People who read in an armchair want light on the page, from a lamp that moves with one hand and stays where it is left. A furniture chain asks for a floor-standing reading lamp with a counterweighted see-saw arm, a shade that can be aimed, and the look of polished brass. It stands close to a wall in a dry living room, often on carpet. The buyer carries it home in a flat carton, finishes it with simple tools and fits the bulb.

The maker is a small metal lamp workshop. It has no budget for press dies, and it wires and assembles by hand at a bench.

| Need | Target or limit |
|---|---|
| Yearly volume | 4,000 |
| Works cost, without bulb | €60, as an aim |
| Height where the head joins the arm | down to 1,000 mm, up to 1,250 mm, or beyond |
| Reach, upright to middle of shade, arm level | 340 mm or more |
| Foot, across | 320 mm at most |
| Gap from upright to a wall behind it | 80 mm at most |
| Mass | 5 kg at most |
| Carton, inside | 600 x 500 x 200 mm |
| Standing | upright on a 6-degree slope in every pose (luminaire standard) |
| Arm | stays at any height; 30 N at most by hand at the short end |
| Aim of the light | 270 degrees round the arm, 80 degrees of nod, or more |
| Cord | flat two-core, 2 x 0.75 mm², 3.3 x 5.4 mm; inside the lamp from foot to head; never wound up by use |
| Electrical | 230 V, double insulated, E27 bulb up to 40 W |

## Design

**What the head does to everything below it**

The head sets the loads. A steel shade with holder and bulb comes to about 0.43 kg, and the reach puts it nearly 0.39 m from the pivot, so it pulls with about 1.6 N m. The arm must hold that at any height, the foot must not tip under it, and a cord has to pass through every joint on the way.

I could balance the arm fully. With a slim 16 x 81 mm steel weight, 0.135 kg centred 0.20 m behind the pivot, about 1.54 N m stays unbalanced with the arm level. Cancelling it takes another 1.54 / (9.81 x 0.20) = 0.78 kg: a bar 43 mm thick at the same length, and a lamp of nearly 4.9 kg against a limit of 5. I keep the slim weight and let friction carry the rest.

**A foot that lets the pole near the wall**

A pole in the middle of its disc must stay within 80 mm of the wall, so the disc could be only 176 mm across. In 5 mm plate that lamp weighs 2.7 kg, with its centre of mass about 59 mm off centre and 0.59 m up. It tips at about 3 degrees, and even 10 mm plate falls short of 6.

So the pole stands 90 mm off the centre of a 280 mm disc. The buyer turns the disc so that its centre lies 54 mm toward the head and 72 mm toward the front. The pole's back is then 140 - 72 - 8 = 60 mm from the wall. I estimate the tipping angle at about 15 degrees in the worst pose.

The disc is 5 mm steel plate, 2.4 kg. In 8 mm it would weigh 3.9 kg and take the lamp past 5 kg; 3 mm is thinner than the countersink for its M6 screw. Solid brass would need 2.6 kg of a far dearer metal for this one piece, so the cost aim settles the material: steel, polished, brass plated and lacquered.

**Pole and carton**

The pole is 16 x 1 mm tube, 1,280 mm of it. Two halves would each be 640 mm, too long to lie along the carton. I use three: 504, 493 and 283 mm. The short one stays with the arm. With the arm fully raised and the shade looking down, that group measures about 540 x 430 mm.

Turned couplers and sockets, M12 x 1, are brazed into the tube ends. The lamp tips before a sideways push can put more than about 7 N m into the pole (40 N x 0.17 m). Over the 85 mm³ section modulus of the coupler's threaded stud, with its 8 mm bore, that is 82 MPa, modest for S355.

**Carrying the cord through a pivot**

A cord looped round the pivot would be outside the lamp. Mine crosses the pivot on its own axis. It climbs the pole, turns through a nylon bushing into a hollow axle with a 12 mm bore, and leaves by a window in the axle's side into the arm. The arm's swing only twists it, by about 53 degrees each way. The window's flanks also stop a pin in the arm housing, at 45 degrees below level and 60 above.

For grip, a knob pressing directly on the washers would go from loose to locked in a small part of a turn. I put three disc springs in series under it. They take up 1.05 mm, about one turn of the M6 x 1 thread, to reach 590 N. The arm housing is squeezed between two plastic washers with mean radii of 13.5 and 10.3 mm. At a friction coefficient of 0.2 the pivot holds 590 x 0.2 x 23.8 mm = 2.8 N m, 1.8 times the unbalance. A steel washer keyed on a hexagon stands between arm and springs, so that moving the arm does not turn the knob.

**Aiming the head without winding up the cord**

A plain ball joint could be spun round without end, and the cord with it. I split the motion. A sleeve rolls round the arm's axis and stops after 300 degrees; the 60 degrees it cannot reach face upward. Inside it, a hollow ball nods on two hinge pins through 90 degrees.

One 300 N spring serves both. Forward, it presses a conical acetal cup on the ball. The 30-degree cone doubles the force, so the nod holds about 600 x 0.2 x 5 mm = 0.6 N m. Backward, it bears on the head of a brass spigot, and the pins draw the sleeve's lip against the other side of that head. Roll holds 300 x 0.2 x (6.05 + 5.3) mm = 0.7 N m. The head's own weight asks 0.43 x 9.81 x 0.073 = 0.3 N m. Spigot and stem are bored 7 mm for the cord in its 6.4 mm heat sleeve.

**Making 4,000 a year without press dies**

The disc is laser cut. Hub, collars and swivel, apart from its coiled spring, are turned from bar. The fittings of pole and arm are silver brazed in jigs before plating, which asks for a gap of 0.05 mm a side and shoulders to butt on. The shade is spun from 0.6 mm steel, so it needs a mandrel and no drawing die. Its rim is turned in, and so the mandrel is split. Bracket and pressure washer are laser cut; the felt pad and large friction washer come off steel-rule dies.

I buy the cord set with foot switch and plug, the E27 holder, nipple and cord grip, the bushings, disc springs and fasteners.

**Order of assembly**

The order follows the cord. Braze, drill the two cord holes, tap the arm and plate. Build the swivel on the arm, and put the arm on the axle. String the cord through the pole sections, out of the axle's open end and back through the window into the arm. Clamp shade and bracket on the stem, wire the holder and snap it into its cap. Only then does the spindle close the axle; washers, springs, knob and end weight follow.

At home the buyer screws the pole together, turns the disc, tightens one screw from below and fits the bulb. Locker already on those threads keeps a sideways push on the head from undoing them.

**Check against the brief**

- Cost: not costed. Plated steel, a spun shade, bought electrics and the absence of press dies serve it. Whether the workshop can make 4,000 a year isn't shown either; parts and bench hours must be worked out for both.
- Head height: met, 903 to 1,397 mm.
- Reach: met, 386 mm.
- Foot: met, 280 mm. Wall gap: met, 60 mm.
- Mass: met, about 4 kg.
- Carton: the largest group fits, at 540 x 430 mm and about 150 mm deep with the disc beneath it; the padding is to be tested. The cord links the three sections, and the slack to fold them side by side isn't in the model yet; it needs a length and a place to go.
- Standing: to be tested, on carpet too, and estimated at 15 degrees. The disc has no key, and if the buyer sets the arm the wrong way over it I expect only about 9.
- Arm: to be tested, because the friction is assumed. At 0.2 the hand needs (2.8 + 1.54) / 0.20 = 22 N. At 0.25 it needs 25 N; at 0.15 the pivot still holds 2.1 N m.
- Aim: met, 300 and 90 degrees. With the arm below about 31 degrees under level the shade can no longer look straight down; at the lowest stop it is 14 degrees off.
- Cord: met in use. It stays inside, and the lift, roll and nod all have stops. Screwing the pole together does twist it, by about 12 turns a joint between the bushing at the foot and the grip in the head, up to 24 in all; that is to be tested. First the instructions must have each section wound back 12 turns before it is screwed on, or the joint must become one that doesn't turn.
- Electrical: 230 V and E27 are met by the bought parts; insulation, and heat at 40 W, are to be tested.

The swivel runs dry on assumed friction too, and nobody can adjust it after assembly. That spares the head a second knob, but it stays open: below about 0.1 the nod slips, so the friction must be measured, new and worn, before release, and the spring strengthened if it falls short.

design.py (build123d, millimetres) builds the pieces and their assembly, and ends with product, the parts list, where each made piece names the folder of its shop programs. Its other words: bodies: what moves as one, the first standing still; joins: how the copies of a body hold; joints: a tree, each at 0 in the pose drawn; holds_by: the pair that keeps a setting, or hand, or load; stops: copies that meet at the end of a range; springs: their two ends; cables: drawn only; order: each copy with the way it comes from, and how far; show: about six seconds of the product at work; set: formed after fitting; comes_out: pulls right out; yearly: how many are made in a year; spec: the ratings, loads, sizes and flows of such a product. Part 1 of 2:

FILE: design.py
"""Floor lamp with a counterweighted see-saw arm and a swivelling conical shade."""
from math import asin, atan2, cos, degrees, hypot, radians, sin, tan

from build123d import *


EDGE = 0.3  # edge break
CORD_EDGE = 0.5  # chamfer where the cord enters a bore
LEAD = 0.7  # chamfer at the start of a thread
RUN_OUT = 2  # plain length or relief before a shoulder
RUN_PLAY = 0.05  # of a turned journal in a reamed hole
PITCH = 1  # M6, M10 x 1, M12 x 1 and M13 x 1 alike
BRAZE_GAP = 0.1  # on the diameter, for silver braze; the tubes are EN 10305 precision tube, within 0.08 inside and out
LAMP_THREAD = 10  # M10 x 1, the lamp thread of IEC 60238
LAMP_CLEAR = 10.5
M3, M6, M6_CORE, M6_CLEAR = 3, 6, 5, 6.6
CORD_D, SLEEVED_D, CORE_D, CORD_WAY = 4, 6.4, 3, 7  # the sleeved cord at its widest, and a sleeved core

# Base
BASE_D, BASE_T, BASE_EDGE = 280, 5, 0.5
POLE_OFFSET, BASE_TURN = 90, -53
SINK_D = 13.5  # for an ISO 10642 M6 head
PAD_D, PAD_T, PAD_HOLE = 276, 1, 16
FOOT_D, FOOT_H, FOOT_R = 24, 4, 2
FOOT_PLUG, FOOT_TAP, FOOT_BORE, FOOT_FLOOR = 45, 15, 10, 22  # the plug lines the tube past the cord's entry

# Pole
POLE_D, POLE_WALL = 16, 1
LOWER_L, MIDDLE_L, UPPER_L = 504, 493, 283
ENTRY_D, ENTRY_CLEAR, ENTRY_H, ENTRY_TURN = 8, 9, 27, -45  # the tube's hole clears the bushing's barbs
PLUG_D = POLE_D - 2 * POLE_WALL - BRAZE_GAP
COUPLER_THREAD, COUPLER_BORE, COUPLER_PLUG, COUPLER_STUD = 12, 8, 14, 15  # M12 x 1
JOINT_T, SOCKET_L = 1, 16  # coupler and socket each have a flange that butts on their tube
PILOT_D, PILOT_L = 12.4, 3  # the socket's plain mouth starts the thread square
CAP_T, CAP_PLUG = 1, 6

# Hub; its pieces have z along the pivot, toward the knob
HUB_D, HUB_H = 30, 114  # the height counts from the upper tube's foot
HUB_HALF = 11  # pole axis to each face of its housing
STEP_D, STEP_L, STEP_PLAY = 24, 8, 0.3  # centres the friction washer and meets the stop pin
AXLE_D, AXLE_PLAY, AXLE_BORE, AXLE_END = 17, 0.15, 12, 41  # hollow: the cord lies on the pivot's axis
AXLE_THREAD, AXLE_TAP = 13, 9  # M13 x 1
WINDOW_START, WINDOW_END, WINDOW_CORNER = 12.5, 34, 3.5
HUB_WAY, LINER_BORE, LINER_L, LINER_RIM, LINER_T, LINER_R = 10, 8, 6.5, 11.6, 1.5, 0.8  # the cord's holes and their bushing
LINER_GRIP = 0.1  # the bushing is this much larger than its hole
FRICTION_T = 1
HOUSING_L, ARM_SEAT = 30, 16
STOP_D, STOP_HEAD, STOP_HEAD_T, STOP_SEAT, STOP_TIP = 6, 7, 1.2, 4.5, 9
SPINDLE_D, SPINDLE_RIM, SPINDLE_L, SPINDLE_STUD = 16.8, 2, 17, 7
KEY_AF, KEY_L, KEY_PLAY = 14, 3.2, 0.1  # this hexagon takes a spanner, and keys the pressure washer; the play has room for zinc
WASHER_D, WASHER_T, NYLON_T = 24, 3, 1.5
DISCS, DISC_D, DISC_BORE, DISC_T, DISC_H = 3, 18, 6.2, 0.7, 1.05  # in series, each pressed from its free 1.4 to 590 N
LOCK_AF, LOCK_HEX, LOCK_H, LOCK_GAP = 10, 5.2, 7, 0.05  # ISO 7040 M6, bonded into the knob; its insert holds the knob with 0.3 N m
KNOB_L, KNOB_EDGE = 20, 0.8
KNOB_RECESS_D, KNOB_RECESS, KNOB_BORE, KNOB_DRILL = 25, 6.5, 9.8, 17  # depths that leave 1 to take up

# Arm; lengths count from the pivot
ARM_D, ARM_WALL, ARM_TAP = 12, 1.5, 15
ARM_ROOT, ARM_END, TAIL_END = 9.5, 281, 161
ARM_ANGLE, ARM_LOW, ARM_HIGH = 37, -45, 60  # degrees above level
WEIGHT_D, WEIGHT_L, WEIGHT_EDGE = 16, 81, 0.8
STUD_L, RELIEF_D = 12, 8.6

# Swivel; its pieces have z along the arm
SWIVEL_D, COLLAR_L, SLEEVE_L, SLEEVE_PLAY = 16, 8, 35, 0.1
COLLAR_FLOOR, COLLAR_BORE = 2, 10.1
SLEEVE_BORE, LIP_BORE, LIP_L, NOSE_L = 13.5, 11, 6, 4.5  # the nose reaches past the ball's centre
LUG_R, LUG_W, LUG_H, LUG_ARC = 6.2, 1.3, 2, 30
TRACK_W, TRACK_DEPTH = 2, 2.3
ROLL_MIN, ROLL_MAX, TILT_MAX = -60, 240, 68
SLOT_W, SLOT_CORNER = 9.2, 2.5
SPIGOT_L, HEAD_D, HEAD_T = 19, 13.2, 2
DRIVE_AF, DRIVE_L, DRIVE_PILOT = 8, 5, 8.2  # for a hexagon key
SPRING_D, SPRING_WIRE, SPRING_COILS, SPRING_FREE = 13, 2.4, 3, 19  # 300 N as fitted
CUP_D, CUP_BORE, CUP_L, CUP_SETBACK, CUP_ANGLE = 13.35, 8.5, 4, 2.7, 30
BALL_D, BALL_AF, BALL_BACK, BELL_D, BELL_ANGLE = 13.2, 12.4, 4, 9.8, 60  # the bore's rear is bell-mouthed
BALL_SLOT, EASE_AT, EASE_R = 1.5, 1.5, 2.8  # the cord slot ends just past the centre, in a chamfer
PIN_D, PIN_L, PIN_HEAD, PIN_GRIP = 3.5, 2.6, 4.5, 0.03
NECK_D, NECK_L, FLANGE_D, FLANGE_T = 9, 17.5, 18, 2
BEAD_D, BEAD_AT, BEAD_W = 10.6, 13, 5
STEM_L = 11

# Head
MOUTH_D, CROWN_D, SHADE_L, CROWN_R = 142, 92, 165, 4
SHADE_T, STEM_AT = 0.6, 56  # the stem's place counts from the crown
RIM_R, RIM_W = 2, 2.5  # the rim is turned in
SEAT_D, SEAT_DEPTH, SEAT_SLOPE = 19, 0.9, 15  # where the nut draws the wall flat between flange and bracket
BRACKET_W, BRACKET_T, BRACKET_R, BRACKET_FOOT, BRACKET_END = 18, 2, 3, 22, 10
TOOTHED_D, TOOTHED_T, NUT_AF, NUT_T = 18, 0.9, 14, 3
NIPPLE_L, NIPPLE_AF, NIPPLE_IN, NIPPLE_PLAY = 18, 9, 7, 0.15  # its flats key it to the bracket
HOLDER_D, HOLDER_L = 38, 54
HOLDER_CAP, HOLDER_BACK_D, HOLDER_THREAD, HOLDER_DOME, CAP_ROOM_D, CAP_FLOOR = 18, 16, 8, 11, 34, 13
HOOK_W, HOOK_T, HOOK_L, HOOK_BARB, HOOK_ROOM = 6, 1.2, 4, 0.5, 1
RELEASE_R, RELEASE_W, RELEASE_DEPTH = 15.4, 2, 10  # two slots over the hooks
SCREW_L, SCREW_AT = 4, 4  # ISO 4026 M3
E27_D, E27_PITCH, E27_DEPTH = 26.5, 3.629, 24  # E27 cap of IEC 60061
SKIRT_D, SKIRT_DEPTH, CONTACT_W, CONTACT_T = 35, 6, 6, 0.6
CHAMBER_D, CHAMBER_TOP, TERMINAL_D, TERMINAL_R, TERMINAL_L = 24, 27, 4, 8, 4
GRIP_D, GRIP_L, GRIP_THREAD = 14, 11, 6
BULB_D, BULB_L, BULB_TIP, EYELET_D = 45, 78, 3, 8  # G45

# Cord set
BUSHING_D, BUSHING_H, BUSHING_L, BARB = 10.5, 3.5, 5, 0.4
SWITCH_D, SWITCH_SOLE, SWITCH_RIM, SWITCH_H, SWITCH_SEAM = 70, 54, 10, 25, 0.5
BUTTON_D, BUTTON_H, BUTTON_IN, BUTTON_TRAVEL = 23, 8, 6, 3
SWITCH_AT, SWITCH_TURN = (-567, -173), 15
MAINS_AT, MAINS_TURN = (-520, -520), 0  # over 1 m of cord lies between plug and switch
MAINS_L, MAINS_W, MAINS_H, PRONG_D, PRONG_L, PRONG_PITCH = 36, 35.3, 13.7, 4, 19, 18.6  # EN 50075

# Sizes that follow
STEP_R = (STEP_D - STEP_PLAY) / 2
WINDOW_TURN = 45 - (ARM_LOW + ARM_HIGH) / 2
WINDOW_PAST = STEP_R * sin(radians((ARM_HIGH - ARM_LOW) / 2 - 45) + asin(STOP_D / 2 / STEP_R))
STOP_L = HUB_D / 2 - STOP_TIP
KEY_TOP = SPINDLE_RIM + KEY_L
SHANK_D, SHANK_L = LIP_BORE - RUN_PLAY, LIP_L + SLEEVE_PLAY
PIN_HEAD_T = (SWIVEL_D - BALL_AF) / 2
SLEEVE_PIN = SLEEVE_L - NOSE_L
SLOT_END = SLEEVE_PIN + SLEEVE_BORE / 2 / tan(radians(TILT_MAX)) - NECK_D / 2 / sin(radians(TILT_MAX))
TILT_MIN = degrees(asin(NECK_D / 2 / hypot(SLEEVE_BORE / 2, NOSE_L)) - atan2(SLEEVE_BORE / 2, NOSE_L))
TRACK_ARC = ROLL_MAX - ROLL_MIN + LUG_ARC - degrees((TRACK_W - LUG_W) / LUG_R)
TRACK_START = -(ROLL_MIN + ROLL_MAX) / 2 - TRACK_ARC / 2
SPRING_SEAT = LIP_L + HEAD_T
SPRING_L = SLEEVE_PIN - CUP_SETBACK - CUP_L - SPRING_SEAT
CUP_APEX = CUP_L + CUP_SETBACK - BALL_D / 2 / sin(radians(CUP_ANGLE))
CUP_MOUTH = 2 * (CUP_L - CUP_APEX) * tan(radians(CUP_ANGLE))
CUP_THROAT = CUP_APEX + CUP_BORE / 2 / tan(radians(CUP_ANGLE))
STEM_SEAT = NECK_L + FLANGE_T
FLARE = degrees(atan2((MOUTH_D - CROWN_D) / 2, SHADE_L))
STEM_R = CROWN_D / 2 + STEM_AT * tan(radians(FLARE))
BRACKET_BEND = 90 - FLARE
BRACKET_SHELF = STEM_R - BRACKET_FOOT * sin(radians(FLARE)) - (SEAT_DEPTH + SHADE_T + BRACKET_T + BRACKET_R) * cos(radians(FLARE))


def rod(d, z0, z1, mode=Mode.ADD, at=(0, 0)):
    """A cylinder along z."""
    with Locations((*at, (z0 + z1) / 2)):
        Cylinder(d / 2, z1 - z0, mode=mode)


def bore(d, z0, z1, at=(0, 0)):
    rod(d, z0, z1, Mode.SUBTRACT, at)


def cross_hole(d, start, way, depth):
    with Locations(Plane(start, z_dir=way)):
        Cylinder(d / 2, depth, align=(Align.CENTER, Align.CENTER, Align.MIN), mode=Mode.SUBTRACT)


def hexagon(af, z0, z1, mode=Mode.ADD):
    """A hexagonal prism along z, its corners on x."""
    with BuildSketch(Plane.XY.offset(z0), mode=Mode.PRIVATE) as outline:
        RegularPolygon(af / 2, 6, major_radius=False)
    extrude(outline.sketch, z1 - z0, mode=mode)


def rims(part, *places):
    """The circular edges at the given (diameter, z)."""
    circles = part.edges().filter_by(GeomType.CIRCLE)
    return [e for e in circles for d, z in places if abs(2 * e.radius - d) + abs(e.arc_center.Z - z) < 1e-3]


def section(*points):
    """A half section for revolving, from (diameter, z) corners."""
    return Face(Wire.make_polygon([(d / 2, 0, z) for d, z in points]))


def polar(r, angle, side=0):
    """The point r out along a ray, and side to its left."""
    c, s = cos(radians(angle)), sin(radians(angle))
    return r * c - side * s, r * s + side * c


def make_base():
    with BuildPart() as base:
        rod(BASE_D, 0, BASE_T)
        chamfer(rims(base, (BASE_D, BASE_T)), BASE_EDGE)
        with Locations(Plane((-POLE_OFFSET, 0, 0), z_dir=(0, 0, -1))):
            CounterSinkHole(M6_CLEAR / 2, SINK_D / 2, counter_sink_angle=90)
    return base.part


def make_floor_pad():
    with BuildPart() as pad:
        rod(PAD_D, 0, PAD_T)
        bore(PAD_HOLE, 0, PAD_T, (-POLE_OFFSET, 0))
    return pad.part


def make_foot_collar():
    top = FOOT_H + FOOT_PLUG
    with BuildPart() as foot:
        rod(FOOT_D, 0, FOOT_H)
        rod(PLUG_D, FOOT_H, top)
        fillet(rims(foot, (FOOT_D, FOOT_H)), FOOT_R)
        chamfer(rims(foot, (FOOT_D, 0), (PLUG_D, top)), EDGE)
        bore(M6_CORE, 0, top)
        bore(M6, 0, FOOT_TAP)
        bore(FOOT_BORE, FOOT_FLOOR, top)
        chamfer(rims(foot, (FOOT_BORE, top)), EDGE)
        cross_hole(ENTRY_D, (0, 0, FOOT_H + ENTRY_H), (1, 0, 0), POLE_D)
    return foot.part


def tube(d, wall, length):
    rod(d, 0, length)
    bore(d - 2 * wall, 0, length)


def make_lower_tube():
    with BuildPart() as pole:
        tube(POLE_D, POLE_WALL, LOWER_L)
        cross_hole(ENTRY_CLEAR, (0, 0, ENTRY_H), (1, 0, 0), POLE_D)
    return pole.part


def make_middle_tube():
    with BuildPart() as pole:
        tube(POLE_D, POLE_WALL, MIDDLE_L)
    return pole.part


def make_upper_tube():
    with BuildPart() as pole:
        tube(POLE_D, POLE_WALL, UPPER_L)
        cross_hole(HUB_WAY, (0, 0, HUB_H), (0, -1, 0), POLE_D)
    return pole.part


def make_coupler():
    with BuildPart() as coupler:
        rod(PLUG_D, -COUPLER_PLUG, 0)
        rod(POLE_D, -JOINT_T, 0)
        rod(COUPLER_THREAD, 0, COUPLER_STUD)
        bore(COUPLER_BORE, -COUPLER_PLUG, COUPLER_STUD)
        chamfer(rims(coupler, (COUPLER_THREAD, COUPLER_STUD)), LEAD)
        chamfer(rims(coupler, (COUPLER_BORE, COUPLER_STUD), (COUPLER_BORE, -COUPLER_PLUG)), CORD_EDGE)
        chamfer(rims(coupler, (PLUG_D, -COUPLER_PLUG)), EDGE)
    return coupler.part


def make_pole_socket():
    with BuildPart() as socket:
        rod(PLUG_D, 0, SOCKET_L)
        rod(POLE_D, 0, JOINT_T)
        bore(COUPLER_THREAD, 0, SOCKET_L)
        bore(PILOT_D, 0, PILOT_L)
        chamfer(rims(socket, (PLUG_D, SOCKET_L)), EDGE)
    return socket.part


def make_top_cap():
    with BuildPart() as cap:
        rod(POLE_D, -CAP_T, 0)
        rod(PLUG_D, 0, CAP_PLUG)
        chamfer(rims(cap, (POLE_D, -CAP_T), (PLUG_D, CAP_PLUG)), EDGE)
    return cap.part


def make_pole_housing():
    """The arm turns on its hollow axle. The cord leaves that by a window, whose flanks are the stop pin's stops."""
    step, axle = HUB_HALF + STEP_L, AXLE_D - AXLE_PLAY
    with BuildPart() as housing:
        rod(HUB_D, -HUB_HALF, HUB_HALF)
        rod(2 * STEP_R, HUB_HALF, step)
        rod(axle, step, AXLE_END)
        chamfer(rims(housing, (HUB_D, -HUB_HALF)), KNOB_EDGE)
        chamfer(rims(housing, (HUB_D, HUB_HALF), (2 * STEP_R, step), (axle, AXLE_END)), EDGE)
        cross_hole(POLE_D + BRAZE_GAP, polar(HUB_D, WINDOW_TURN + 90), polar(-1, WINDOW_TURN + 90), 2 * HUB_D)
        bore(HUB_WAY, 0, HUB_HALF)
        bore(AXLE_BORE, HUB_HALF, AXLE_END)
        bore(AXLE_THREAD, AXLE_END - AXLE_TAP, AXLE_END)
        with BuildSketch(Plane.XZ.offset(WINDOW_PAST)):  # the window
            with Locations((-WINDOW_PAST, WINDOW_START)):
                RectangleRounded(HUB_D, WINDOW_END - WINDOW_START, WINDOW_CORNER, align=(Align.MIN, Align.MIN))
        extrude(amount=-HUB_D, mode=Mode.SUBTRACT)
    return housing.part


def make_arm_housing():
    with BuildPart() as housing:
        rod(HUB_D, 0, HOUSING_L)
        bore(STEP_D, 0, STEP_L)
        bore(AXLE_D, 0, HOUSING_L)
        chamfer(rims(housing, (HUB_D, 0), (HUB_D, HOUSING_L), (STEP_D, 0)), EDGE)
        for side in (1, -1):  # each arm tube butts on its socket's floor
            cross_hole(ARM_D + BRAZE_GAP, (side * ARM_ROOT, 0, ARM_SEAT), (side, 0, 0), HUB_D)
        cross_hole(HUB_WAY, (0, 0, ARM_SEAT), (1, 0, 0), HUB_D)  # wider than the arm's bore, so the cord clears its edge
        cross_hole(STOP_D + BRAZE_GAP, (0, 0, STOP_SEAT), (1, 0, 0), HUB_D)
        cross_hole(STOP_HEAD + BRAZE_GAP, (HUB_D / 2 - STOP_HEAD_T, 0, STOP_SEAT), (1, 0, 0), HUB_D)
    return housing.part


def make_stop_pin():
    with BuildPart() as pin:
        rod(STOP_D, 0, STOP_L)
        rod(STOP_HEAD, STOP_L - STOP_HEAD_T, STOP_L)
        chamfer(rims(pin, (STOP_D, 0)), EDGE)
    return pin.part


def make_spindle():
    """Plugs the axle once the cord is in, and carries the washers, the springs and the knob."""
    with BuildPart() as spindle:
        rod(AXLE_THREAD, -SPINDLE_STUD, -RUN_OUT)
        rod(AXLE_THREAD - 2 * LEAD, -RUN_OUT, 0)  # relief, so that the shoulder seats
        rod(SPINDLE_D, 0, SPINDLE_RIM)
        hexagon(KEY_AF - KEY_PLAY, SPINDLE_RIM, KEY_TOP)
        rod(M6, KEY_TOP, SPINDLE_L)
        chamfer(rims(spindle, (AXLE_THREAD, -SPINDLE_STUD), (M6, SPINDLE_L)), LEAD)
    return spindle.part


def make_friction_washer():
    with BuildPart() as washer:
        tube(HUB_D, (HUB_D - STEP_D) / 2, FRICTION_T)
    return washer.part


def make_pressure_washer():
    """It slides on the spindle's hexagon, and keeps the arm's turning off the knob."""
    with BuildPart() as washer:
        rod(WASHER_D, 0, WASHER_T)
        hexagon(KEY_AF, 0, WASHER_T, Mode.SUBTRACT)
    return washer.part


def make_knob():
    """Knurled; its nylon-insert nut presses the disc springs, which squeeze the arm housing between its two friction faces."""
    with BuildPart() as knob:
        rod(HUB_D, 0, KNOB_L)
        chamfer(rims(knob, (HUB_D, 0)), EDGE)
        chamfer(rims(knob, (HUB_D, KNOB_L)), KNOB_EDGE)
        bore(KNOB_RECESS_D, 0, KNOB_RECESS)
        bore(KNOB_BORE, 0, KNOB_DRILL)
        hexagon(LOCK_AF + LOCK_GAP, KNOB_RECESS, KNOB_RECESS + LOCK_HEX, Mode.SUBTRACT)
    return knob.part


def make_front_arm():
    length = ARM_END - ARM_ROOT
    with BuildPart() as arm:
        tube(ARM_D, ARM_WALL, length)
        bore(LAMP_THREAD, length - ARM_TAP, length)
        chamfer(rims(arm, (ARM_D - 2 * ARM_WALL, 0)), CORD_EDGE)
    return arm.part


def make_tail():
    length = TAIL_END - ARM_ROOT
    with BuildPart() as tail:
        tube(ARM_D, ARM_WALL, length)
        bore(LAMP_THREAD, length - ARM_TAP, length)
    return tail.part


def make_end_weight():
    with BuildPart() as weight:
        rod(WEIGHT_D, -WEIGHT_L, 0)
        rod(RELIEF_D, 0, RUN_OUT)
        rod(LAMP_THREAD, RUN_OUT, STUD_L)
        chamfer(rims(weight, (WEIGHT_D, -WEIGHT_L), (WEIGHT_D, 0)), WEIGHT_EDGE)
        chamfer(rims(weight, (LAMP_THREAD, STUD_L)), LEAD)
    return weight.part


def make_swivel_collar():
    """Brazed on the arm's end, in a jig that sets its lug square to the pivot; no thread decides where the roll stops."""
    with BuildPart() as collar:
        rod(SWIVEL_D, -COLLAR_L, 0)
        chamfer(rims(collar, (SWIVEL_D, -COLLAR_L), (SWIVEL_D, 0)), EDGE)
        bore(COLLAR_BORE, -COLLAR_L, 0)
        bore(ARM_D + BRAZE_GAP, -COLLAR_L, -COLLAR_FLOOR)
        with BuildSketch():  # the roll's stop lug
            SlotArc(Edge.make_circle(LUG_R, start_angle=0, end_angle=LUG_ARC), LUG_W, rotation=-LUG_ARC / 2)
        extrude(amount=LUG_H)
    return collar.part


def make_swivel_sleeve():
    with BuildPart() as sleeve:
        rod(SWIVEL_D, 0, SLEEVE_L)
        chamfer(rims(sleeve, (SWIVEL_D, 0), (SWIVEL_D, SLEEVE_L)), EDGE)
        bore(LIP_BORE, 0, LIP_L)
        bore(SLEEVE_BORE, LIP_L, SLEEVE_L)
        cross_hole(PIN_HEAD, (-SWIVEL_D, 0, SLEEVE_PIN), (1, 0, 0), 2 * SWIVEL_D)
        with BuildSketch():  # the stop lug's track; its ends run square into the bore
            SlotArc(Edge.make_circle(LUG_R, start_angle=0, end_angle=TRACK_ARC), TRACK_W, rotation=TRACK_START)
            for end in (TRACK_START, TRACK_START + TRACK_ARC):
                Rectangle(LUG_R, TRACK_W, rotation=end, align=(Align.MIN, Align.CENTER))
        extrude(amount=TRACK_DEPTH, mode=Mode.SUBTRACT)
        with BuildSketch(Plane.XZ):  # the neck tilts into this slot, so that the shade can look down from a raised arm
            with Locations((0, SLOT_END)):
                RectangleRounded(SLOT_W, SLEEVE_L, SLOT_CORNER, align=(Align.CENTER, Align.MIN))
        extrude(amount=-SWIVEL_D, mode=Mode.SUBTRACT)
    return sleeve.part


def make_swivel_spigot():
    """A hollow shoulder screw: tightened on the collar by a hexagon key, it leaves the sleeve its end play."""
    with BuildPart() as spigot:
        rod(HEAD_D, -HEAD_T, 0)
        rod(SHANK_D, 0, SHANK_L)
        rod(LAMP_THREAD, SHANK_L, SPIGOT_L)
        bore(CORD_WAY, -HEAD_T, SPIGOT_L)
        chamfer(rims(spigot, (LAMP_THREAD, SPIGOT_L)), LEAD)
        chamfer(rims(spigot, (CORD_WAY, SPIGOT_L)), CORD_EDGE)
        revolve(section((0, -HEAD_T), (DRIVE_PILOT, -HEAD_T), (DRIVE_PILOT, DRIVE_L), (0, DRIVE_L + 0.18 * DRIVE_PILOT)), Axis.Z, mode=Mode.SUBTRACT)  # a drill's point
        hexagon(DRIVE_AF, -HEAD_T, DRIVE_L - HEAD_T, Mode.SUBTRACT)
    return spigot.part


def make_swivel_spring():
    """Presses the cup on the ball, which holds the tilt, and the sleeve's lip under the spigot's head, which holds the roll."""
    with BuildPart() as spring:
        tube(SPRING_D, SPRING_WIRE, SPRING_L)
    return spring.part


def make_ball_cup():
    with BuildPart() as cup:
        revolve(section((CUP_BORE, 0), (CUP_D, 0), (CUP_D, CUP_L), (CUP_MOUTH, CUP_L), (CUP_BORE, CUP_THROAT)), Axis.Z)
    return cup.part

def make_ball_stem():
    top = STEM_SEAT + STEM_L
    with BuildPart() as stem:
        Sphere(BALL_D / 2)
        with Locations((0, 0, -BALL_BACK)):  # its back is faced, and two flats seat the hinge pins
            Box(BALL_AF, 2 * BALL_D, BALL_D, align=(Align.CENTER, Align.CENTER, Align.MIN), mode=Mode.INTERSECT)
        rod(NECK_D, 0, NECK_L)
        with BuildSketch(Plane.XZ):
            with BuildLine():
                bead = ThreePointArc((NECK_D / 2, BEAD_AT - BEAD_W / 2), (BEAD_D / 2, BEAD_AT), (NECK_D / 2, BEAD_AT + BEAD_W / 2))
                Line(bead @ 1, bead @ 0)
            make_face()
        revolve(axis=Axis.Z)
        rod(FLANGE_D, NECK_L, STEM_SEAT)
        rod(LAMP_THREAD, STEM_SEAT, top)
        with Locations(Plane((0, 0, -BALL_BACK), z_dir=(0, 0, -1))):  # bell mouth, slot and chamfer keep 7 open for the cord at every tilt
            CounterSinkHole(CORD_WAY / 2, BELL_D / 2, counter_sink_angle=BELL_ANGLE)
        with Locations((0, 0, BALL_SLOT)):
            Box(CORD_WAY, BALL_D, BALL_D, align=(Align.CENTER, Align.MIN, Align.MAX), mode=Mode.SUBTRACT)
        with Locations((0, EASE_AT, BALL_SLOT)):
            Cone(EASE_R, 0, EASE_R, align=(Align.CENTER, Align.CENTER, Align.MIN), mode=Mode.SUBTRACT)
        chamfer(rims(stem, (LAMP_THREAD, top)), LEAD)
        chamfer(rims(stem, (CORD_WAY, top)), CORD_EDGE)
        chamfer(rims(stem, (FLANGE_D, NECK_L)), EDGE)
        cross_hole(PIN_D, (-BALL_D, 0, 0), (1, 0, 0), 2 * BALL_D)
    return stem.part


def make_hinge_pin():
    """Pressed into the ball up to its shoulder; its head turns in the sleeve's wall, and ends flush with it."""
    with BuildPart() as pin:
        rod(PIN_D + PIN_GRIP, -PIN_L, 0)
        rod(PIN_HEAD - RUN_PLAY, 0, PIN_HEAD_T)
        chamfer(rims(pin, (PIN_D + PIN_GRIP, -PIN_L)), EDGE)
    return pin.part


def shade_seat():
    """The flat that the flange bears on, with z into the shade."""
    return Pos(0, -STEM_R, STEM_AT) * Rot(-BRACKET_BEND, 0, 0) * Pos(0, 0, SEAT_DEPTH)


def seat_dent(lift):
    """The shallow cone of the flat, its tip at that height over the seat."""
    height = SEAT_DEPTH + SHADE_T
    cone = Solid.make_cone(SEAT_D / 2 + height / tan(radians(SEAT_SLOPE)), SEAT_D / 2, height)
    return shade_seat() * Pos(0, 0, lift - height) * cone


def spun_shade():
    """The cone as it comes off the mandrel."""
    def rim(inward, back):
        return Vector(MOUTH_D / 2, SHADE_L) + Vector(polar(-back, 90 - FLARE, inward))

    crown, inner_crown = (CROWN_D / 2, 0), (CROWN_D / 2 + SHADE_T * tan(radians(FLARE)) - SHADE_T / cos(radians(FLARE)), SHADE_T)
    with BuildPart() as shade:
        with BuildSketch(Plane.XZ) as wall:
            with BuildLine():
                Polyline((0, 0), crown, rim(0, 0), rim(RIM_W, 0), rim(RIM_W, SHADE_T), rim(SHADE_T, SHADE_T), inner_crown, (0, SHADE_T), close=True)
            make_face()
            for corner, r in ((crown, CROWN_R), (inner_crown, CROWN_R - SHADE_T), (rim(0, 0), RIM_R), (rim(SHADE_T, SHADE_T), RIM_R - SHADE_T)):
                fillet(wall.vertices().sort_by_distance(Vector(corner))[0], r)
        revolve(axis=Axis.Z)
    return shade.part


def make_shade():
    cone = spun_shade()
    with BuildPart() as pad:
        add(seat_dent(SHADE_T))
        Cone((CROWN_D - SHADE_T) / 2, (MOUTH_D - SHADE_T) / 2, SHADE_L, align=(Align.CENTER, Align.CENTER, Align.MIN), mode=Mode.INTERSECT)
    with BuildPart() as shade:
        add([cone, pad.part])
        add(seat_dent(0), mode=Mode.SUBTRACT)
        with Locations(shade_seat()):
            Cylinder(LAMP_CLEAR / 2, STEM_L, mode=Mode.SUBTRACT)
    return shade.part


def bracket_shelf():
    """The shelf's face toward the holder, with its origin on the shade's axis."""
    bend_centre = Pos(0, BRACKET_FOOT, BRACKET_T + BRACKET_R)
    return bend_centre * Rot(BRACKET_BEND, 0, 0) * Pos(0, BRACKET_SHELF, -BRACKET_R)


def make_bracket():
    with BuildPart() as bracket:
        with Locations((0, -BRACKET_END, 0)):
            Box(BRACKET_W, BRACKET_END + BRACKET_FOOT, BRACKET_T, align=(Align.CENTER, Align.MIN, Align.MIN))
        revolve(bracket.faces().sort_by(Axis.Y)[-1], Axis((0, BRACKET_FOOT, BRACKET_T + BRACKET_R), (1, 0, 0)), BRACKET_BEND)
        with Locations(bracket_shelf() * Pos(0, BRACKET_END, 0)):
            Box(BRACKET_W, BRACKET_END + BRACKET_SHELF, BRACKET_T, align=(Align.CENTER, Align.MAX, Align.MAX))
        corners = bracket.edges().filter_by(lambda e: abs(e.length - BRACKET_T) < 1e-3)
        fillet(corners.sort_by(Axis.Y)[:2] + corners.sort_by(Axis.Z)[-2:], BRACKET_R)
        bore(LAMP_CLEAR, 0, BRACKET_T)
        with BuildSketch(bracket_shelf()):  # a double-D hole for the nipple
            Circle((LAMP_THREAD + NIPPLE_PLAY) / 2)
            Rectangle(NIPPLE_AF + NIPPLE_PLAY, BRACKET_W, mode=Mode.INTERSECT)
        extrude(amount=-BRACKET_T, mode=Mode.SUBTRACT)
    return bracket.part


# Bought parts


def make_base_screw():
    with BuildPart() as screw:
        revolve(section((0, 0), (13.44, 0), (M6, -3.72), (M6, -16), (0, -16)), Axis.Z)
        hexagon(4, -2.5, 0, Mode.SUBTRACT)
    return screw.part


def make_washer(d, hole, t):
    with BuildPart() as washer:
        tube(d, (d - hole) / 2, t)
    return washer.part


def make_disc_spring():
    with BuildPart() as disc:
        revolve(section((DISC_BORE, 0), (DISC_D, DISC_H - DISC_T), (DISC_D, DISC_H), (DISC_BORE, DISC_T)), Axis.Z)
    return disc.part


def make_lock_nut():
    with BuildPart() as nut:
        hexagon(LOCK_AF, 0, LOCK_HEX)
        revolve(section((0, 0), (LOCK_AF, 0), (11.6, 0.65), (11.6, LOCK_HEX - 0.65), (LOCK_AF, LOCK_HEX), (0, LOCK_HEX)), Axis.Z, mode=Mode.INTERSECT)
        revolve(section((0, LOCK_HEX), (9.4, LOCK_HEX), (9.4, LOCK_H - 0.7), (8, LOCK_H), (0, LOCK_H)), Axis.Z)
        bore(M6, 0, LOCK_H)
    return nut.part


def make_hub_bushing():
    with BuildPart() as bushing:
        rod(HUB_WAY + LINER_GRIP, -LINER_L, 0)
        rod(LINER_RIM, 0, LINER_T)
        bore(LINER_BORE, -LINER_L, LINER_T)
        fillet(rims(bushing, (LINER_BORE, -LINER_L), (LINER_BORE, LINER_T)), LINER_R)
    return bushing.part


def make_lamp_nut():
    with BuildPart() as nut:
        hexagon(NUT_AF, 0, NUT_T)
        bore(LAMP_THREAD, 0, NUT_T)
    return nut.part


def make_nipple():
    with BuildPart() as nipple:
        with BuildSketch():
            Circle(LAMP_THREAD / 2)
            Rectangle(NIPPLE_AF, BRACKET_W, mode=Mode.INTERSECT)
        extrude(amount=NIPPLE_L)
        bore(CORD_WAY, 0, NIPPLE_L)
    return nipple.part


def make_lock_screw():
    with BuildPart() as screw:
        rod(M3, -SCREW_L, 0)
        chamfer(rims(screw, (M3, -SCREW_L)), 0.35)
        hexagon(1.5, -1.5, 0, Mode.SUBTRACT)
    return screw.part


def make_holder_cap():
    # Its threaded steel bush is drawn as one with it
    with BuildPart() as cap:
        revolve(section((0, 0), (HOLDER_BACK_D, 0), (HOLDER_BACK_D, HOLDER_THREAD), (HOLDER_D, HOLDER_DOME), (HOLDER_D, HOLDER_CAP), (0, HOLDER_CAP)), Axis.Z)
        fillet(rims(cap, (HOLDER_D, HOLDER_DOME)), 3)
        bore(LAMP_THREAD, 0, CAP_FLOOR)
        bore(CAP_ROOM_D, CAP_FLOOR, HOLDER_CAP)
        cross_hole(M3, (0, 0, SCREW_AT), (1, 0, 0), HOLDER_BACK_D)
        with Locations((0, 0, HOLDER_CAP - HOOK_L / 2)):  # windows for the holder's hooks
            Box(2 * HOLDER_D, HOOK_W + 0.2, HOOK_L / 2, align=(Align.CENTER, Align.CENTER, Align.MAX), mode=Mode.SUBTRACT)
    return cap.part


def make_lampholder():
    """It is wired first and then snapped into its cap, so the cores are never twisted."""
    floor, wall, catch = HOLDER_L - E27_DEPTH, CAP_ROOM_D / 2 - EDGE, HOLDER_CAP - HOOK_L / 2
    with BuildPart() as holder:
        rod(HOLDER_D, HOLDER_CAP, HOLDER_L)
        bore(E27_D, floor, HOLDER_L)
        bore(SKIRT_D, HOLDER_L - SKIRT_DEPTH, HOLDER_L)
        bore(CHAMBER_D, HOLDER_CAP, CHAMBER_TOP)
        for side in (1, -1):
            bore(TERMINAL_D, CHAMBER_TOP, floor, (0, side * TERMINAL_R))
        with Locations((0, 0, HOLDER_L - SKIRT_DEPTH)):
            with PolarLocations(RELEASE_R, 2):
                Box(RELEASE_W, HOOK_W, RELEASE_DEPTH, align=(Align.CENTER, Align.CENTER, Align.MAX), mode=Mode.SUBTRACT)
        with BuildSketch(Plane.XY.offset(HOLDER_CAP)):  # a pocket round each hook lets it bend
            with PolarLocations(CAP_ROOM_D / 2, 2):
                Rectangle(EDGE + HOOK_T + HOOK_ROOM, HOOK_W + HOOK_ROOM, align=(Align.MAX, Align.CENTER))
        extrude(amount=CHAMBER_TOP - HOLDER_CAP, mode=Mode.SUBTRACT)
        with BuildSketch(Plane.XZ):  # two hooks
            Polygon((wall - HOOK_T, CHAMBER_TOP), (wall - HOOK_T, HOLDER_CAP - HOOK_L), (wall, HOLDER_CAP - HOOK_L),
                    (CAP_ROOM_D / 2 + HOOK_BARB, catch), (wall, catch), (wall, CHAMBER_TOP), align=None)
            mirror(about=Plane.YZ)
        extrude(amount=HOOK_W / 2, both=True)
    return holder.part


def make_contact(reach, height):
    """A terminal in the holder's floor, and its strip, which reaches toward the axis."""
    with BuildPart() as contact:
        rod(TERMINAL_D, CHAMBER_TOP - TERMINAL_L, HOLDER_L - E27_DEPTH, at=(0, -TERMINAL_R))
        with BuildSketch(Plane.XY.offset(HOLDER_L - E27_DEPTH)):
            with Locations((0, -TERMINAL_R - CONTACT_W / 2)):
                RectangleRounded(CONTACT_W, CONTACT_W + reach, 1, align=(Align.CENTER, Align.MIN))
        extrude(amount=height)
    return contact.part


def make_cord_grip():
    with BuildPart() as grip:
        tube(GRIP_D, (GRIP_D - SLEEVED_D) / 2, GRIP_L)
        bore(LAMP_THREAD, GRIP_L - GRIP_THREAD, GRIP_L)
    return grip.part


def make_bulb():
    # Its metal cap is drawn as one with the glass
    with BuildPart() as bulb:
        rod(E27_D, BULB_TIP, BULB_L - BULB_D / 2)
        rod(EYELET_D, 0, BULB_TIP)
        with Locations((0, 0, BULB_L - BULB_D / 2)):
            Sphere(BULB_D / 2)
    return bulb.part


def make_cord_bushing():
    with BuildPart() as bushing:
        rod(BUSHING_D, 0, BUSHING_H)
        fillet(rims(bushing, (BUSHING_D, BUSHING_H)), 1)
        rod(ENTRY_D, -BUSHING_L, 0)
        with BuildSketch(Plane.XZ):  # two barbs behind the foot collar's wall
            with Locations((0, (FOOT_BORE - POLE_D) / 2 - 0.2)):
                Polygon((-ENTRY_D / 2 - BARB, 0), (-ENTRY_D / 2 + BARB, -1.5), (ENTRY_D / 2 - BARB, -1.5), (ENTRY_D / 2 + BARB, 0), align=None)
        extrude(amount=1, both=True)
        bore(CORD_D, -BUSHING_L, BUSHING_H)
    return bushing.part


def make_foot_switch():
    with BuildPart() as case:
        with BuildSketch(Plane.XZ):
            with BuildLine():
                rim, top = (SWITCH_D / 2, SWITCH_RIM), (BUTTON_D / 2 + 2, SWITCH_H)
                Polyline(top, (0, SWITCH_H), (0, 0), (SWITCH_SOLE / 2, 0))
                RadiusArc((SWITCH_SOLE / 2, 0), rim, -SWITCH_RIM)
                RadiusArc(rim, top, -SWITCH_D / 2)
            make_face()
            with Locations(rim):  # the seam between the case's two shells
                Rectangle(4 * SWITCH_SEAM, SWITCH_SEAM, mode=Mode.SUBTRACT)
        revolve(axis=Axis.Z)
        bore(BUTTON_D + 0.4, SWITCH_H - BUTTON_IN - BUTTON_TRAVEL, SWITCH_H)
    return case.part


def make_switch_button():
    with BuildPart() as button:
        rod(BUTTON_D, -BUTTON_IN, BUTTON_H)
        fillet(rims(button, (BUTTON_D, BUTTON_H)), 1.5)
    return button.part


def make_mains_plug():
    # Its two brass pins are drawn as one with the body
    with BuildPart() as plug:
        with BuildSketch(Plane.YZ):
            SlotOverall(MAINS_H + 2, MAINS_H - 2)
        with BuildSketch(Plane.YZ.offset(MAINS_L / 2)):
            SlotOverall(MAINS_W, MAINS_H)
        loft()
        extrude(plug.faces().sort_by(Axis.X)[-1], MAINS_L / 2)
        with BuildSketch(Plane.YZ.offset(MAINS_L)):
            with GridLocations(PRONG_PITCH, 0, 2, 1):
                Circle(PRONG_D / 2)
        extrude(amount=PRONG_L)
    return plug.part


# Where the pieces stand
FLIP, HALF_TURN = Rot(180, 0, 0), Rot(0, 0, 180)
on_base = Rot(0, 0, BASE_TURN)
foot_at = Pos(*polar(-POLE_OFFSET, BASE_TURN), PAD_T + BASE_T)
lower_at = foot_at * Pos(0, 0, FOOT_H)
middle_at = lower_at * Pos(0, 0, LOWER_L + 2 * JOINT_T)
upper_at = middle_at * Pos(0, 0, MIDDLE_L + 2 * JOINT_T)
joints_at = [foot * Pos(0, 0, -JOINT_T) * FLIP for foot in (middle_at, upper_at)]
entry_at = lower_at * Rot(0, 0, ENTRY_TURN) * Pos(POLE_D / 2, 0, ENTRY_H) * Rot(0, 90, 0)
hub_at = upper_at * Pos(0, 0, HUB_H) * Rot(90, 0, 0)
housing_at = hub_at * Pos(0, 0, HUB_HALF + FRICTION_T) * Rot(0, 0, ARM_ANGLE)
washers_at = hub_at * Pos(0, 0, HUB_HALF + FRICTION_T + HOUSING_L)
discs_at = washers_at * Pos(0, 0, NYLON_T + WASHER_T)
nut_at = discs_at * Pos(0, 0, DISCS * DISC_H)
knob_at = nut_at * Pos(0, 0, -KNOB_RECESS)
arm_at = Pos((housing_at * Pos(0, 0, ARM_SEAT)).position) * Rot(0, 90 - ARM_ANGLE, 0)
collar_at = arm_at * Pos(0, 0, ARM_END + COLLAR_FLOOR) * HALF_TURN
sleeve_at = collar_at * Pos(0, 0, SLEEVE_PLAY)
ball_at = sleeve_at * Pos(0, 0, SLEEVE_PIN)
flange_at = ball_at * Pos(0, 0, STEM_SEAT) * HALF_TURN
shade_at = flange_at * shade_seat().inverse()
bracket_at = flange_at * Pos(0, 0, SHADE_T)
holder_at = bracket_at * bracket_shelf() * Pos(0, 0, TOOTHED_T)
grip_at = bracket_at * bracket_shelf() * Pos(0, 0, -BRACKET_T - NUT_T - GRIP_L)
switch_at = Pos(*SWITCH_AT, 0) * Rot(0, 0, SWITCH_TURN)
mains_at = Pos(*MAINS_AT, MAINS_H / 2) * Rot(0, 0, MAINS_TURN)

if __name__ == "__main__":
    assembly = Compound(children=[
        on_base * Pos(0, 0, PAD_T) * make_base(),  # Base-1
        on_base * make_floor_pad(),  # Floor pad-1
        foot_at * Pos(0, 0, 0.03 - BASE_T) * FLIP * make_base_screw(),  # Base screw-1
        foot_at * Rot(0, 0, ENTRY_TURN) * make_foot_collar(),  # Foot collar-1
        lower_at * Rot(0, 0, ENTRY_TURN) * make_lower_tube(),  # Lower tube-1
        middle_at * make_middle_tube(),  # Middle tube-1
        upper_at * make_upper_tube(),  # Upper tube-1
        *[joint * make_pole_socket() for joint in joints_at],  # Pole socket
        *[joint * make_coupler() for joint in joints_at],  # Coupler
        upper_at * Pos(0, 0, UPPER_L) * FLIP * make_top_cap(),  # Top cap-1
        entry_at * make_cord_bushing(),  # Cord bushing-1
        hub_at * Rot(0, 0, -WINDOW_TURN) * make_pole_housing(),  # Pole housing-1
        hub_at * Pos(0, 0, HUB_HALF) * make_hub_bushing(),  # Hub bushing-1
        hub_at * Pos(0, 0, AXLE_END) * make_spindle(),  # Spindle-1
        hub_at * Pos(0, 0, HUB_HALF) * make_friction_washer(),  # Friction washer-1
        housing_at * make_arm_housing(),  # Arm housing-1
        housing_at * Pos(STOP_TIP, 0, STOP_SEAT) * Rot(0, 90, 0) * make_stop_pin(),  # Stop pin-1
        washers_at * make_washer(WASHER_D, AXLE_D, NYLON_T),  # Nylon washer-1
        washers_at * Pos(0, 0, NYLON_T) * make_pressure_washer(),  # Pressure washer-1
        *[discs_at * (Pos(0, 0, k * DISC_H) if k % 2 else Pos(0, 0, (k + 1) * DISC_H) * FLIP) * make_disc_spring() for k in range(DISCS)],  # Disc spring
        nut_at * make_lock_nut(),  # Lock nut-1
        knob_at * make_knob(),  # Knob-1
        arm_at * Pos(0, 0, ARM_ROOT) * make_front_arm(),  # Front arm-1
        arm_at * FLIP * Pos(0, 0, ARM_ROOT) * make_tail(),  # Tail-1
        arm_at * Pos(0, 0, -TAIL_END) * make_end_weight(),  # End weight-1
        collar_at * make_swivel_collar(),  # Swivel collar-1
        sleeve_at * make_swivel_sleeve(),  # Swivel sleeve-1
        sleeve_at * Pos(0, 0, LIP_L) * FLIP * make_swivel_spigot(),  # Swivel spigot-1
        sleeve_at * Pos(0, 0, SPRING_SEAT) * make_swivel_spring(),  # Swivel spring-1
        sleeve_at * Pos(0, 0, SPRING_SEAT + SPRING_L) * make_ball_cup(),  # Ball cup-1
        ball_at * make_ball_stem(),  # Ball stem-1
        *[ball_at * Rot(0, side, 0) * Pos(0, 0, BALL_AF / 2) * make_hinge_pin() for side in (90, -90)],  # Hinge pin
        shade_at * make_shade(),  # Shade-1
        bracket_at * make_bracket(),  # Bracket-1
        bracket_at * Pos(0, 0, BRACKET_T) * make_washer(TOOTHED_D, LAMP_CLEAR, TOOTHED_T),  # Toothed washer-1
        bracket_at * Pos(0, 0, BRACKET_T + TOOTHED_T) * make_lamp_nut(),  # Stem nut-1
        holder_at * Pos(0, 0, NIPPLE_IN - NIPPLE_L) * make_nipple(),  # Nipple-1
        grip_at * Pos(0, 0, GRIP_L) * make_lamp_nut(),  # Nipple nut-1
        holder_at * Pos(0, 0, -TOOTHED_T) * make_washer(TOOTHED_D, LAMP_CLEAR, TOOTHED_T),  # Toothed washer-2
        holder_at * make_holder_cap(),  # Holder cap-1
        holder_at * Pos(NIPPLE_AF / 2 + SCREW_L, 0, SCREW_AT) * Rot(0, 90, 0) * make_lock_screw(),  # Lock screw-1
        holder_at * make_lampholder(),  # Lampholder-1
        holder_at * make_contact(TERMINAL_R, CONTACT_T),  # Centre contact-1
        holder_at * HALF_TURN * make_contact(0, CONTACT_T + BULB_TIP),  # Side contact-1

        grip_at * make_cord_grip(),  # Cord grip-1
        holder_at * Pos(0, 0, HOLDER_L - E27_DEPTH + CONTACT_T) * make_bulb(),  # Bulb-1
        switch_at * make_foot_switch(),  # Foot switch-1
        switch_at * Pos(0, 0, SWITCH_H) * make_switch_button(),  # Switch button-1
        mains_at * make_mains_plug(),  # Mains plug-1
    ])


def point(place, x=0, y=0, z=0):
    return list((place * Pos(x, y, z)).position)


def way(place, x=0, y=0, z=1):
    return list((place * Pos(x, y, z)).position - place.position)


def thread(male, d, z0, z1, pitch=PITCH):
    return {"male": male, "d": d, "pitch": pitch, "from": [0, 0, z0], "to": [0, 0, z1]}


def made(folder, material, finish, *threads):
    return {"folder": folder, "material": material, "finish": finish, "threads": list(threads)}


def put(copy, side, travel):
    return {"put": [copy], "from": side, "travel": travel}


def run(body, place, at, along):
    return [body, point(place, *at), way(place, *along)]


STEEL = "structural steel S355"  # as tube it is E355
PLATE, FREE_CUTTING, SHEET, BRASS, ACETAL = "mild steel S235", "free-cutting steel 11SMnPb30", "steel DC01", "brass C360", "acetal (POM)"
UP, DOWN, FRONT = [0, 0, 1], [0, 0, -1], [0, -1, 0]
OUT, BACK, ACROSS = way(arm_at), way(arm_at, z=-1), way(ball_at, 1, 0, 0)
MOUTH = way(shade_at)
SWITCH = "foot switch 250 V 2 A, latching, with cord clamps"
HOLDER = "lampholder E27 250 V 4 A, class II, snap-in body"
LAMP_NUT = {"bought": "thin lamp nut M10x1, 14 across flats, 3 thick", "material": PLATE, "finish": "zinc steel", "threads": [thread(False, LAMP_THREAD, 0, NUT_T)]}

# The cord's way from plug to holder
TO_SWITCH = [
    run("stand", mains_at, (0, 0, 0), (-1, 0, 0)),
    ["stand", [-960, -520, CORD_D / 2], [-1, 0, 0]],
    ["stand", [-1060, -420, CORD_D / 2], [0, 1, 0]],
    ["stand", [-960, -320, CORD_D / 2], [1, 0.3, 0]],
    ["stand", [-660, -200, CORD_D / 2], [1, 0.4, 0]],
    run("stand", switch_at, (-SWITCH_D / 2, 0, SWITCH_RIM), (1, 0, 0))]
TO_POLE = [
    run("stand", switch_at, (SWITCH_D / 2, 0, SWITCH_RIM), (1, 0, 0)),
    ["stand", [-505, -120, CORD_D / 2], [1, 1.6, 0]],
    ["stand", [-405, 40, CORD_D / 2], [1, 1.5, 0]],
    ["stand", [-285, 130, CORD_D / 2], [1, 0.3, 0]],
    ["stand", [-180, 135, 20], [1, -0.1, 0.35]],
    ["stand", [-80, 105, 72], [1, -0.3, 0.1]],
    ["stand", [-30, 68, 58], [0.2, -1, -0.6]],
    run("stand", entry_at, (0, 0, BUSHING_H), (0, 0, -1)),
    run("stand", entry_at, (0, 0, -BUSHING_L), (0, 0, -1)),
    run("stand", lower_at, (0, 0, ENTRY_H + 10), (0, 0, 1))]
SHEATH_END = run("head", holder_at, (0, 0, CAP_FLOOR), (0, 0, 1))
SLEEVED = [  # it crosses the pivot on its axis, so the arm's swing only twists it, by 53 degrees each way
    run("stand", hub_at, (0, -2 * HUB_D, 0), (0, 1, 0)),
    run("stand", hub_at, (0, -HUB_HALF, -3), (0, 1, 0)),
    run("stand", hub_at, (0, 0, POLE_D / 2), (0, 0, 1)),
    run("arm", housing_at, (0, 0, STOP_SEAT), (0, 0, 1)),
    run("arm", housing_at, (ARM_SEAT - STOP_SEAT, 0, ARM_SEAT), (1, 0, 0)),
    run("arm", sleeve_at, (0, 0, SPRING_SEAT + SPRING_L), (0, 0, 1)),
    run("head", ball_at, (0, 0, NOSE_L), (0, 0, 1)),
    run("head", ball_at, (0, 0, STEM_SEAT + STEM_L), (0, 0, 1)),
    run("head", grip_at, (BRACKET_W - 3, -24, GRIP_L + NUT_T + BRACKET_T), (0, 0, -1)),
    run("head", grip_at, (7, -11, -GRIP_L), (-2, 3, 0)),
    run("head", grip_at, (0, 0, 0), (0, 0, 1)),
    SHEATH_END]

product = {
    "name": "Floor lamp with counterweighted arm",
    "yearly": 4000,
    "pieces": {
        "Base": made("base", PLATE, "brass"),
        "Floor pad": made("floor_pad", "felt", "black felt"),
        "Foot collar": made("foot_collar", STEEL, "brass", thread(False, M6, 0, FOOT_TAP)),
        "Lower tube": made("lower_tube", STEEL, "brass"),
        "Middle tube": made("middle_tube", STEEL, "brass"),
        "Upper tube": made("upper_tube", STEEL, "brass"),
        "Pole socket": made("pole_socket", STEEL, "brass", thread(False, COUPLER_THREAD, PILOT_L, SOCKET_L)),
        "Coupler": made("coupler", STEEL, "brass", thread(True, COUPLER_THREAD, RUN_OUT, COUPLER_STUD)),
        "Top cap": made("top_cap", STEEL, "brass"),
        "Pole housing": made("pole_housing", STEEL, "brass", thread(False, AXLE_THREAD, AXLE_END - AXLE_TAP, AXLE_END)),
        "Spindle": made("spindle", FREE_CUTTING, "zinc steel", thread(True, AXLE_THREAD, -SPINDLE_STUD, -RUN_OUT), thread(True, M6, KEY_TOP + RUN_OUT, SPINDLE_L)),
        "Friction washer": made("friction_washer", "PET", "black plastic"),
        "Arm housing": made("arm_housing", STEEL, "brass"),
        "Stop pin": made("stop_pin", STEEL, "brass"),
        "Pressure washer": made("pressure_washer", STEEL, "zinc steel"),
        "Knob": made("knob", FREE_CUTTING, "brass"),
        "Front arm": made("front_arm", STEEL, "brass", thread(False, LAMP_THREAD, ARM_END - ARM_ROOT - ARM_TAP, ARM_END - ARM_ROOT)),
        "Tail": made("tail", STEEL, "brass", thread(False, LAMP_THREAD, TAIL_END - ARM_ROOT - ARM_TAP, TAIL_END - ARM_ROOT)),
        "End weight": made("end_weight", FREE_CUTTING, "brass", thread(True, LAMP_THREAD, RUN_OUT, STUD_L)),
        "Swivel collar": made("swivel_collar", STEEL, "brass"),
        "Swivel sleeve": made("swivel_sleeve", FREE_CUTTING, "brass"),
        "Swivel spigot": made("swivel_spigot", BRASS, "brass", thread(True, LAMP_THREAD, SHANK_L + RUN_OUT, SPIGOT_L)),
        "Swivel spring": made("swivel_spring", "spring steel", "steel"),
        "Ball cup": made("ball_cup", ACETAL, "black plastic"),
        "Ball stem": made("ball_stem", FREE_CUTTING, "brass", thread(True, LAMP_THREAD, STEM_SEAT + RUN_OUT, STEM_SEAT + STEM_L)),
        "Hinge pin": made("hinge_pin", BRASS, "brass"),
        "Shade": {**made("shade", SHEET, "brass"), "inside": "white paint", "set": True},
        "Bracket": made("bracket", STEEL, "white paint"),
        "Base screw": {"bought": "ISO10642 M6x16"},
        "Hub bushing": {"bought": "insulating cord bushing, nylon, 10.1 mm for pressing into a 10 mm hole, 8 mm bore", "material": "PA6", "finish": "black plastic"},
        "Nylon washer": {"bought": "nylon washer 17 x 24 x 1.5", "material": "PA6", "finish": "white plastic"},
        "Disc spring": {"bought": "disc spring 18 x 6.2 x 0.7, 1.4 high, 590 N at 0.35", "material": "spring steel", "finish": "blackened steel"},
        "Lock nut": {"bought": "ISO7040 M6"},
        "Stem nut": LAMP_NUT,
        "Nipple nut": LAMP_NUT,
        "Nipple": {"bought": "threaded lamp tube M10x1 x 18, steel, with two flats", "material": PLATE, "finish": "zinc steel", "threads": [thread(True, LAMP_THREAD, 0, NIPPLE_L)]},
        "Lock screw": {"bought": "ISO4026 M3x4"},
        "Toothed washer": {"bought": "toothed lock washer DIN 6797 J 10.5", "material": "spring steel", "finish": "zinc steel"},  # drawn without its teeth
        "Holder cap": {"bought": "cap for a snap-in E27 lampholder, with a steel M10x1 bush tapped for a lock screw", "material": "PBT-GF30 V0", "finish": "white plastic", "grams": 10,
                       "threads": [thread(False, LAMP_THREAD, 0, HOLDER_THREAD),
                                   {"male": False, "d": M3, "pitch": 0.5, "from": [LAMP_THREAD / 2, 0, SCREW_AT], "to": [HOLDER_BACK_D / 2, 0, SCREW_AT]}]},
        "Lampholder": {"bought": HOLDER, "material": "PBT-GF30 V0", "finish": "white plastic", "grams": 22,
                       "threads": [thread(False, E27_D, HOLDER_L - E27_DEPTH, HOLDER_L - SKIRT_DEPTH, E27_PITCH)]},
        "Centre contact": {"bought": HOLDER, "material": "phosphor bronze", "finish": "brass"},
        "Side contact": {"bought": HOLDER, "material": "phosphor bronze", "finish": "tin"},
        "Cord grip": {"bought": "cord grip M10x1 female, nylon", "material": "PA6", "finish": "white plastic", "threads": [thread(False, LAMP_THREAD, GRIP_L - GRIP_THREAD, GRIP_L)]},
        "Bulb": {"bought": "LED bulb E27 G45 230 V 4 W, 470 lm", "material": "glass", "finish": "clear", "grams": 18, "threads": [thread(True, E27_D, BULB_TIP, E27_DEPTH - SKIRT_DEPTH, E27_PITCH)]},
        "Cord bushing": {"bought": "snap-in strain relief bushing, 8 mm hole, 3 mm wall", "material": "PA6", "finish": "black plastic"},
        "Foot switch": {"bought": SWITCH, "material": "PC V0", "finish": "black plastic", "grams": 40},
        "Switch button": {"bought": SWITCH, "material": "PC V0", "finish": "black plastic", "grams": 4},
        "Mains plug": {"bought": "moulded plug EN 50075 250 V 2.5 A, class II", "material": "PVC", "finish": "black plastic", "grams": 20},
    },
    "bodies": {
        "stand": ["Base-1"],
        "arm": ["Arm housing-1", "Stop pin-1", "Front arm-1", "Tail-1", "End weight-1", "Swivel collar-1", "Swivel spigot-1"],
        "sleeve": ["Swivel sleeve-1", "Ball cup-1", "Swivel spring-1"],
        "head": ["Ball stem-1", "Hinge pin-1", "Hinge pin-2", "Shade-1", "Bracket-1", "Toothed washer-1", "Stem nut-1", "Toothed washer-2",
                 "Nipple-1", "Nipple nut-1", "Holder cap-1", "Lock screw-1", "Lampholder-1", "Centre contact-1", "Side contact-1", "Cord grip-1", "Bulb-1"],
        "knob": ["Knob-1", "Lock nut-1"],
        "button": ["Switch button-1"],
    },
    "joins": [
        ["Floor pad-1", "Base-1", "glue"],
        *[[a, b, "solder"] for a, b in (  # silver brazed by torch before plating, clamped in jigs that set the hub's height and keep the arm in line
            ("Foot collar-1", "Lower tube-1"), ("Pole socket-1", "Lower tube-1"), ("Coupler-1", "Middle tube-1"),
            ("Pole socket-2", "Middle tube-1"), ("Coupler-2", "Upper tube-1"), ("Top cap-1", "Upper tube-1"),
            ("Pole housing-1", "Upper tube-1"), ("Front arm-1", "Arm housing-1"), ("Tail-1", "Arm housing-1"),
            ("Stop pin-1", "Arm housing-1"), ("Swivel collar-1", "Front arm-1"))],
        *[[a, b, "glue"] for a, b in (  # thread locker, where the joints' friction would undo a thread
            ("Spindle-1", "Pole housing-1"), ("Swivel spigot-1", "Front arm-1"), ("End weight-1", "Tail-1"), ("Stem nut-1", "Ball stem-1"))],
        *[[a, b, "glue"] for a, b in (  # threads pre-coated with locker, which sets once the buyer has screwed them home
            ("Coupler-1", "Pole socket-1"), ("Coupler-2", "Pole socket-2"), ("Base screw-1", "Foot collar-1"))],
        ["Lock nut-1", "Knob-1", "glue"],  # retaining compound keeps the knob on its nut; the hexagon takes the torque
        ["Hub bushing-1", "Pole housing-1", "press"],
        ["Hub bushing-1", "Upper tube-1", "press"],
        ["Lampholder-1", "Holder cap-1", "snap"],
        ["Hinge pin-1", "Ball stem-1", "press"],
        ["Hinge pin-2", "Ball stem-1", "press"],
        ["Cord bushing-1", "Foot collar-1", "snap"],
    ],
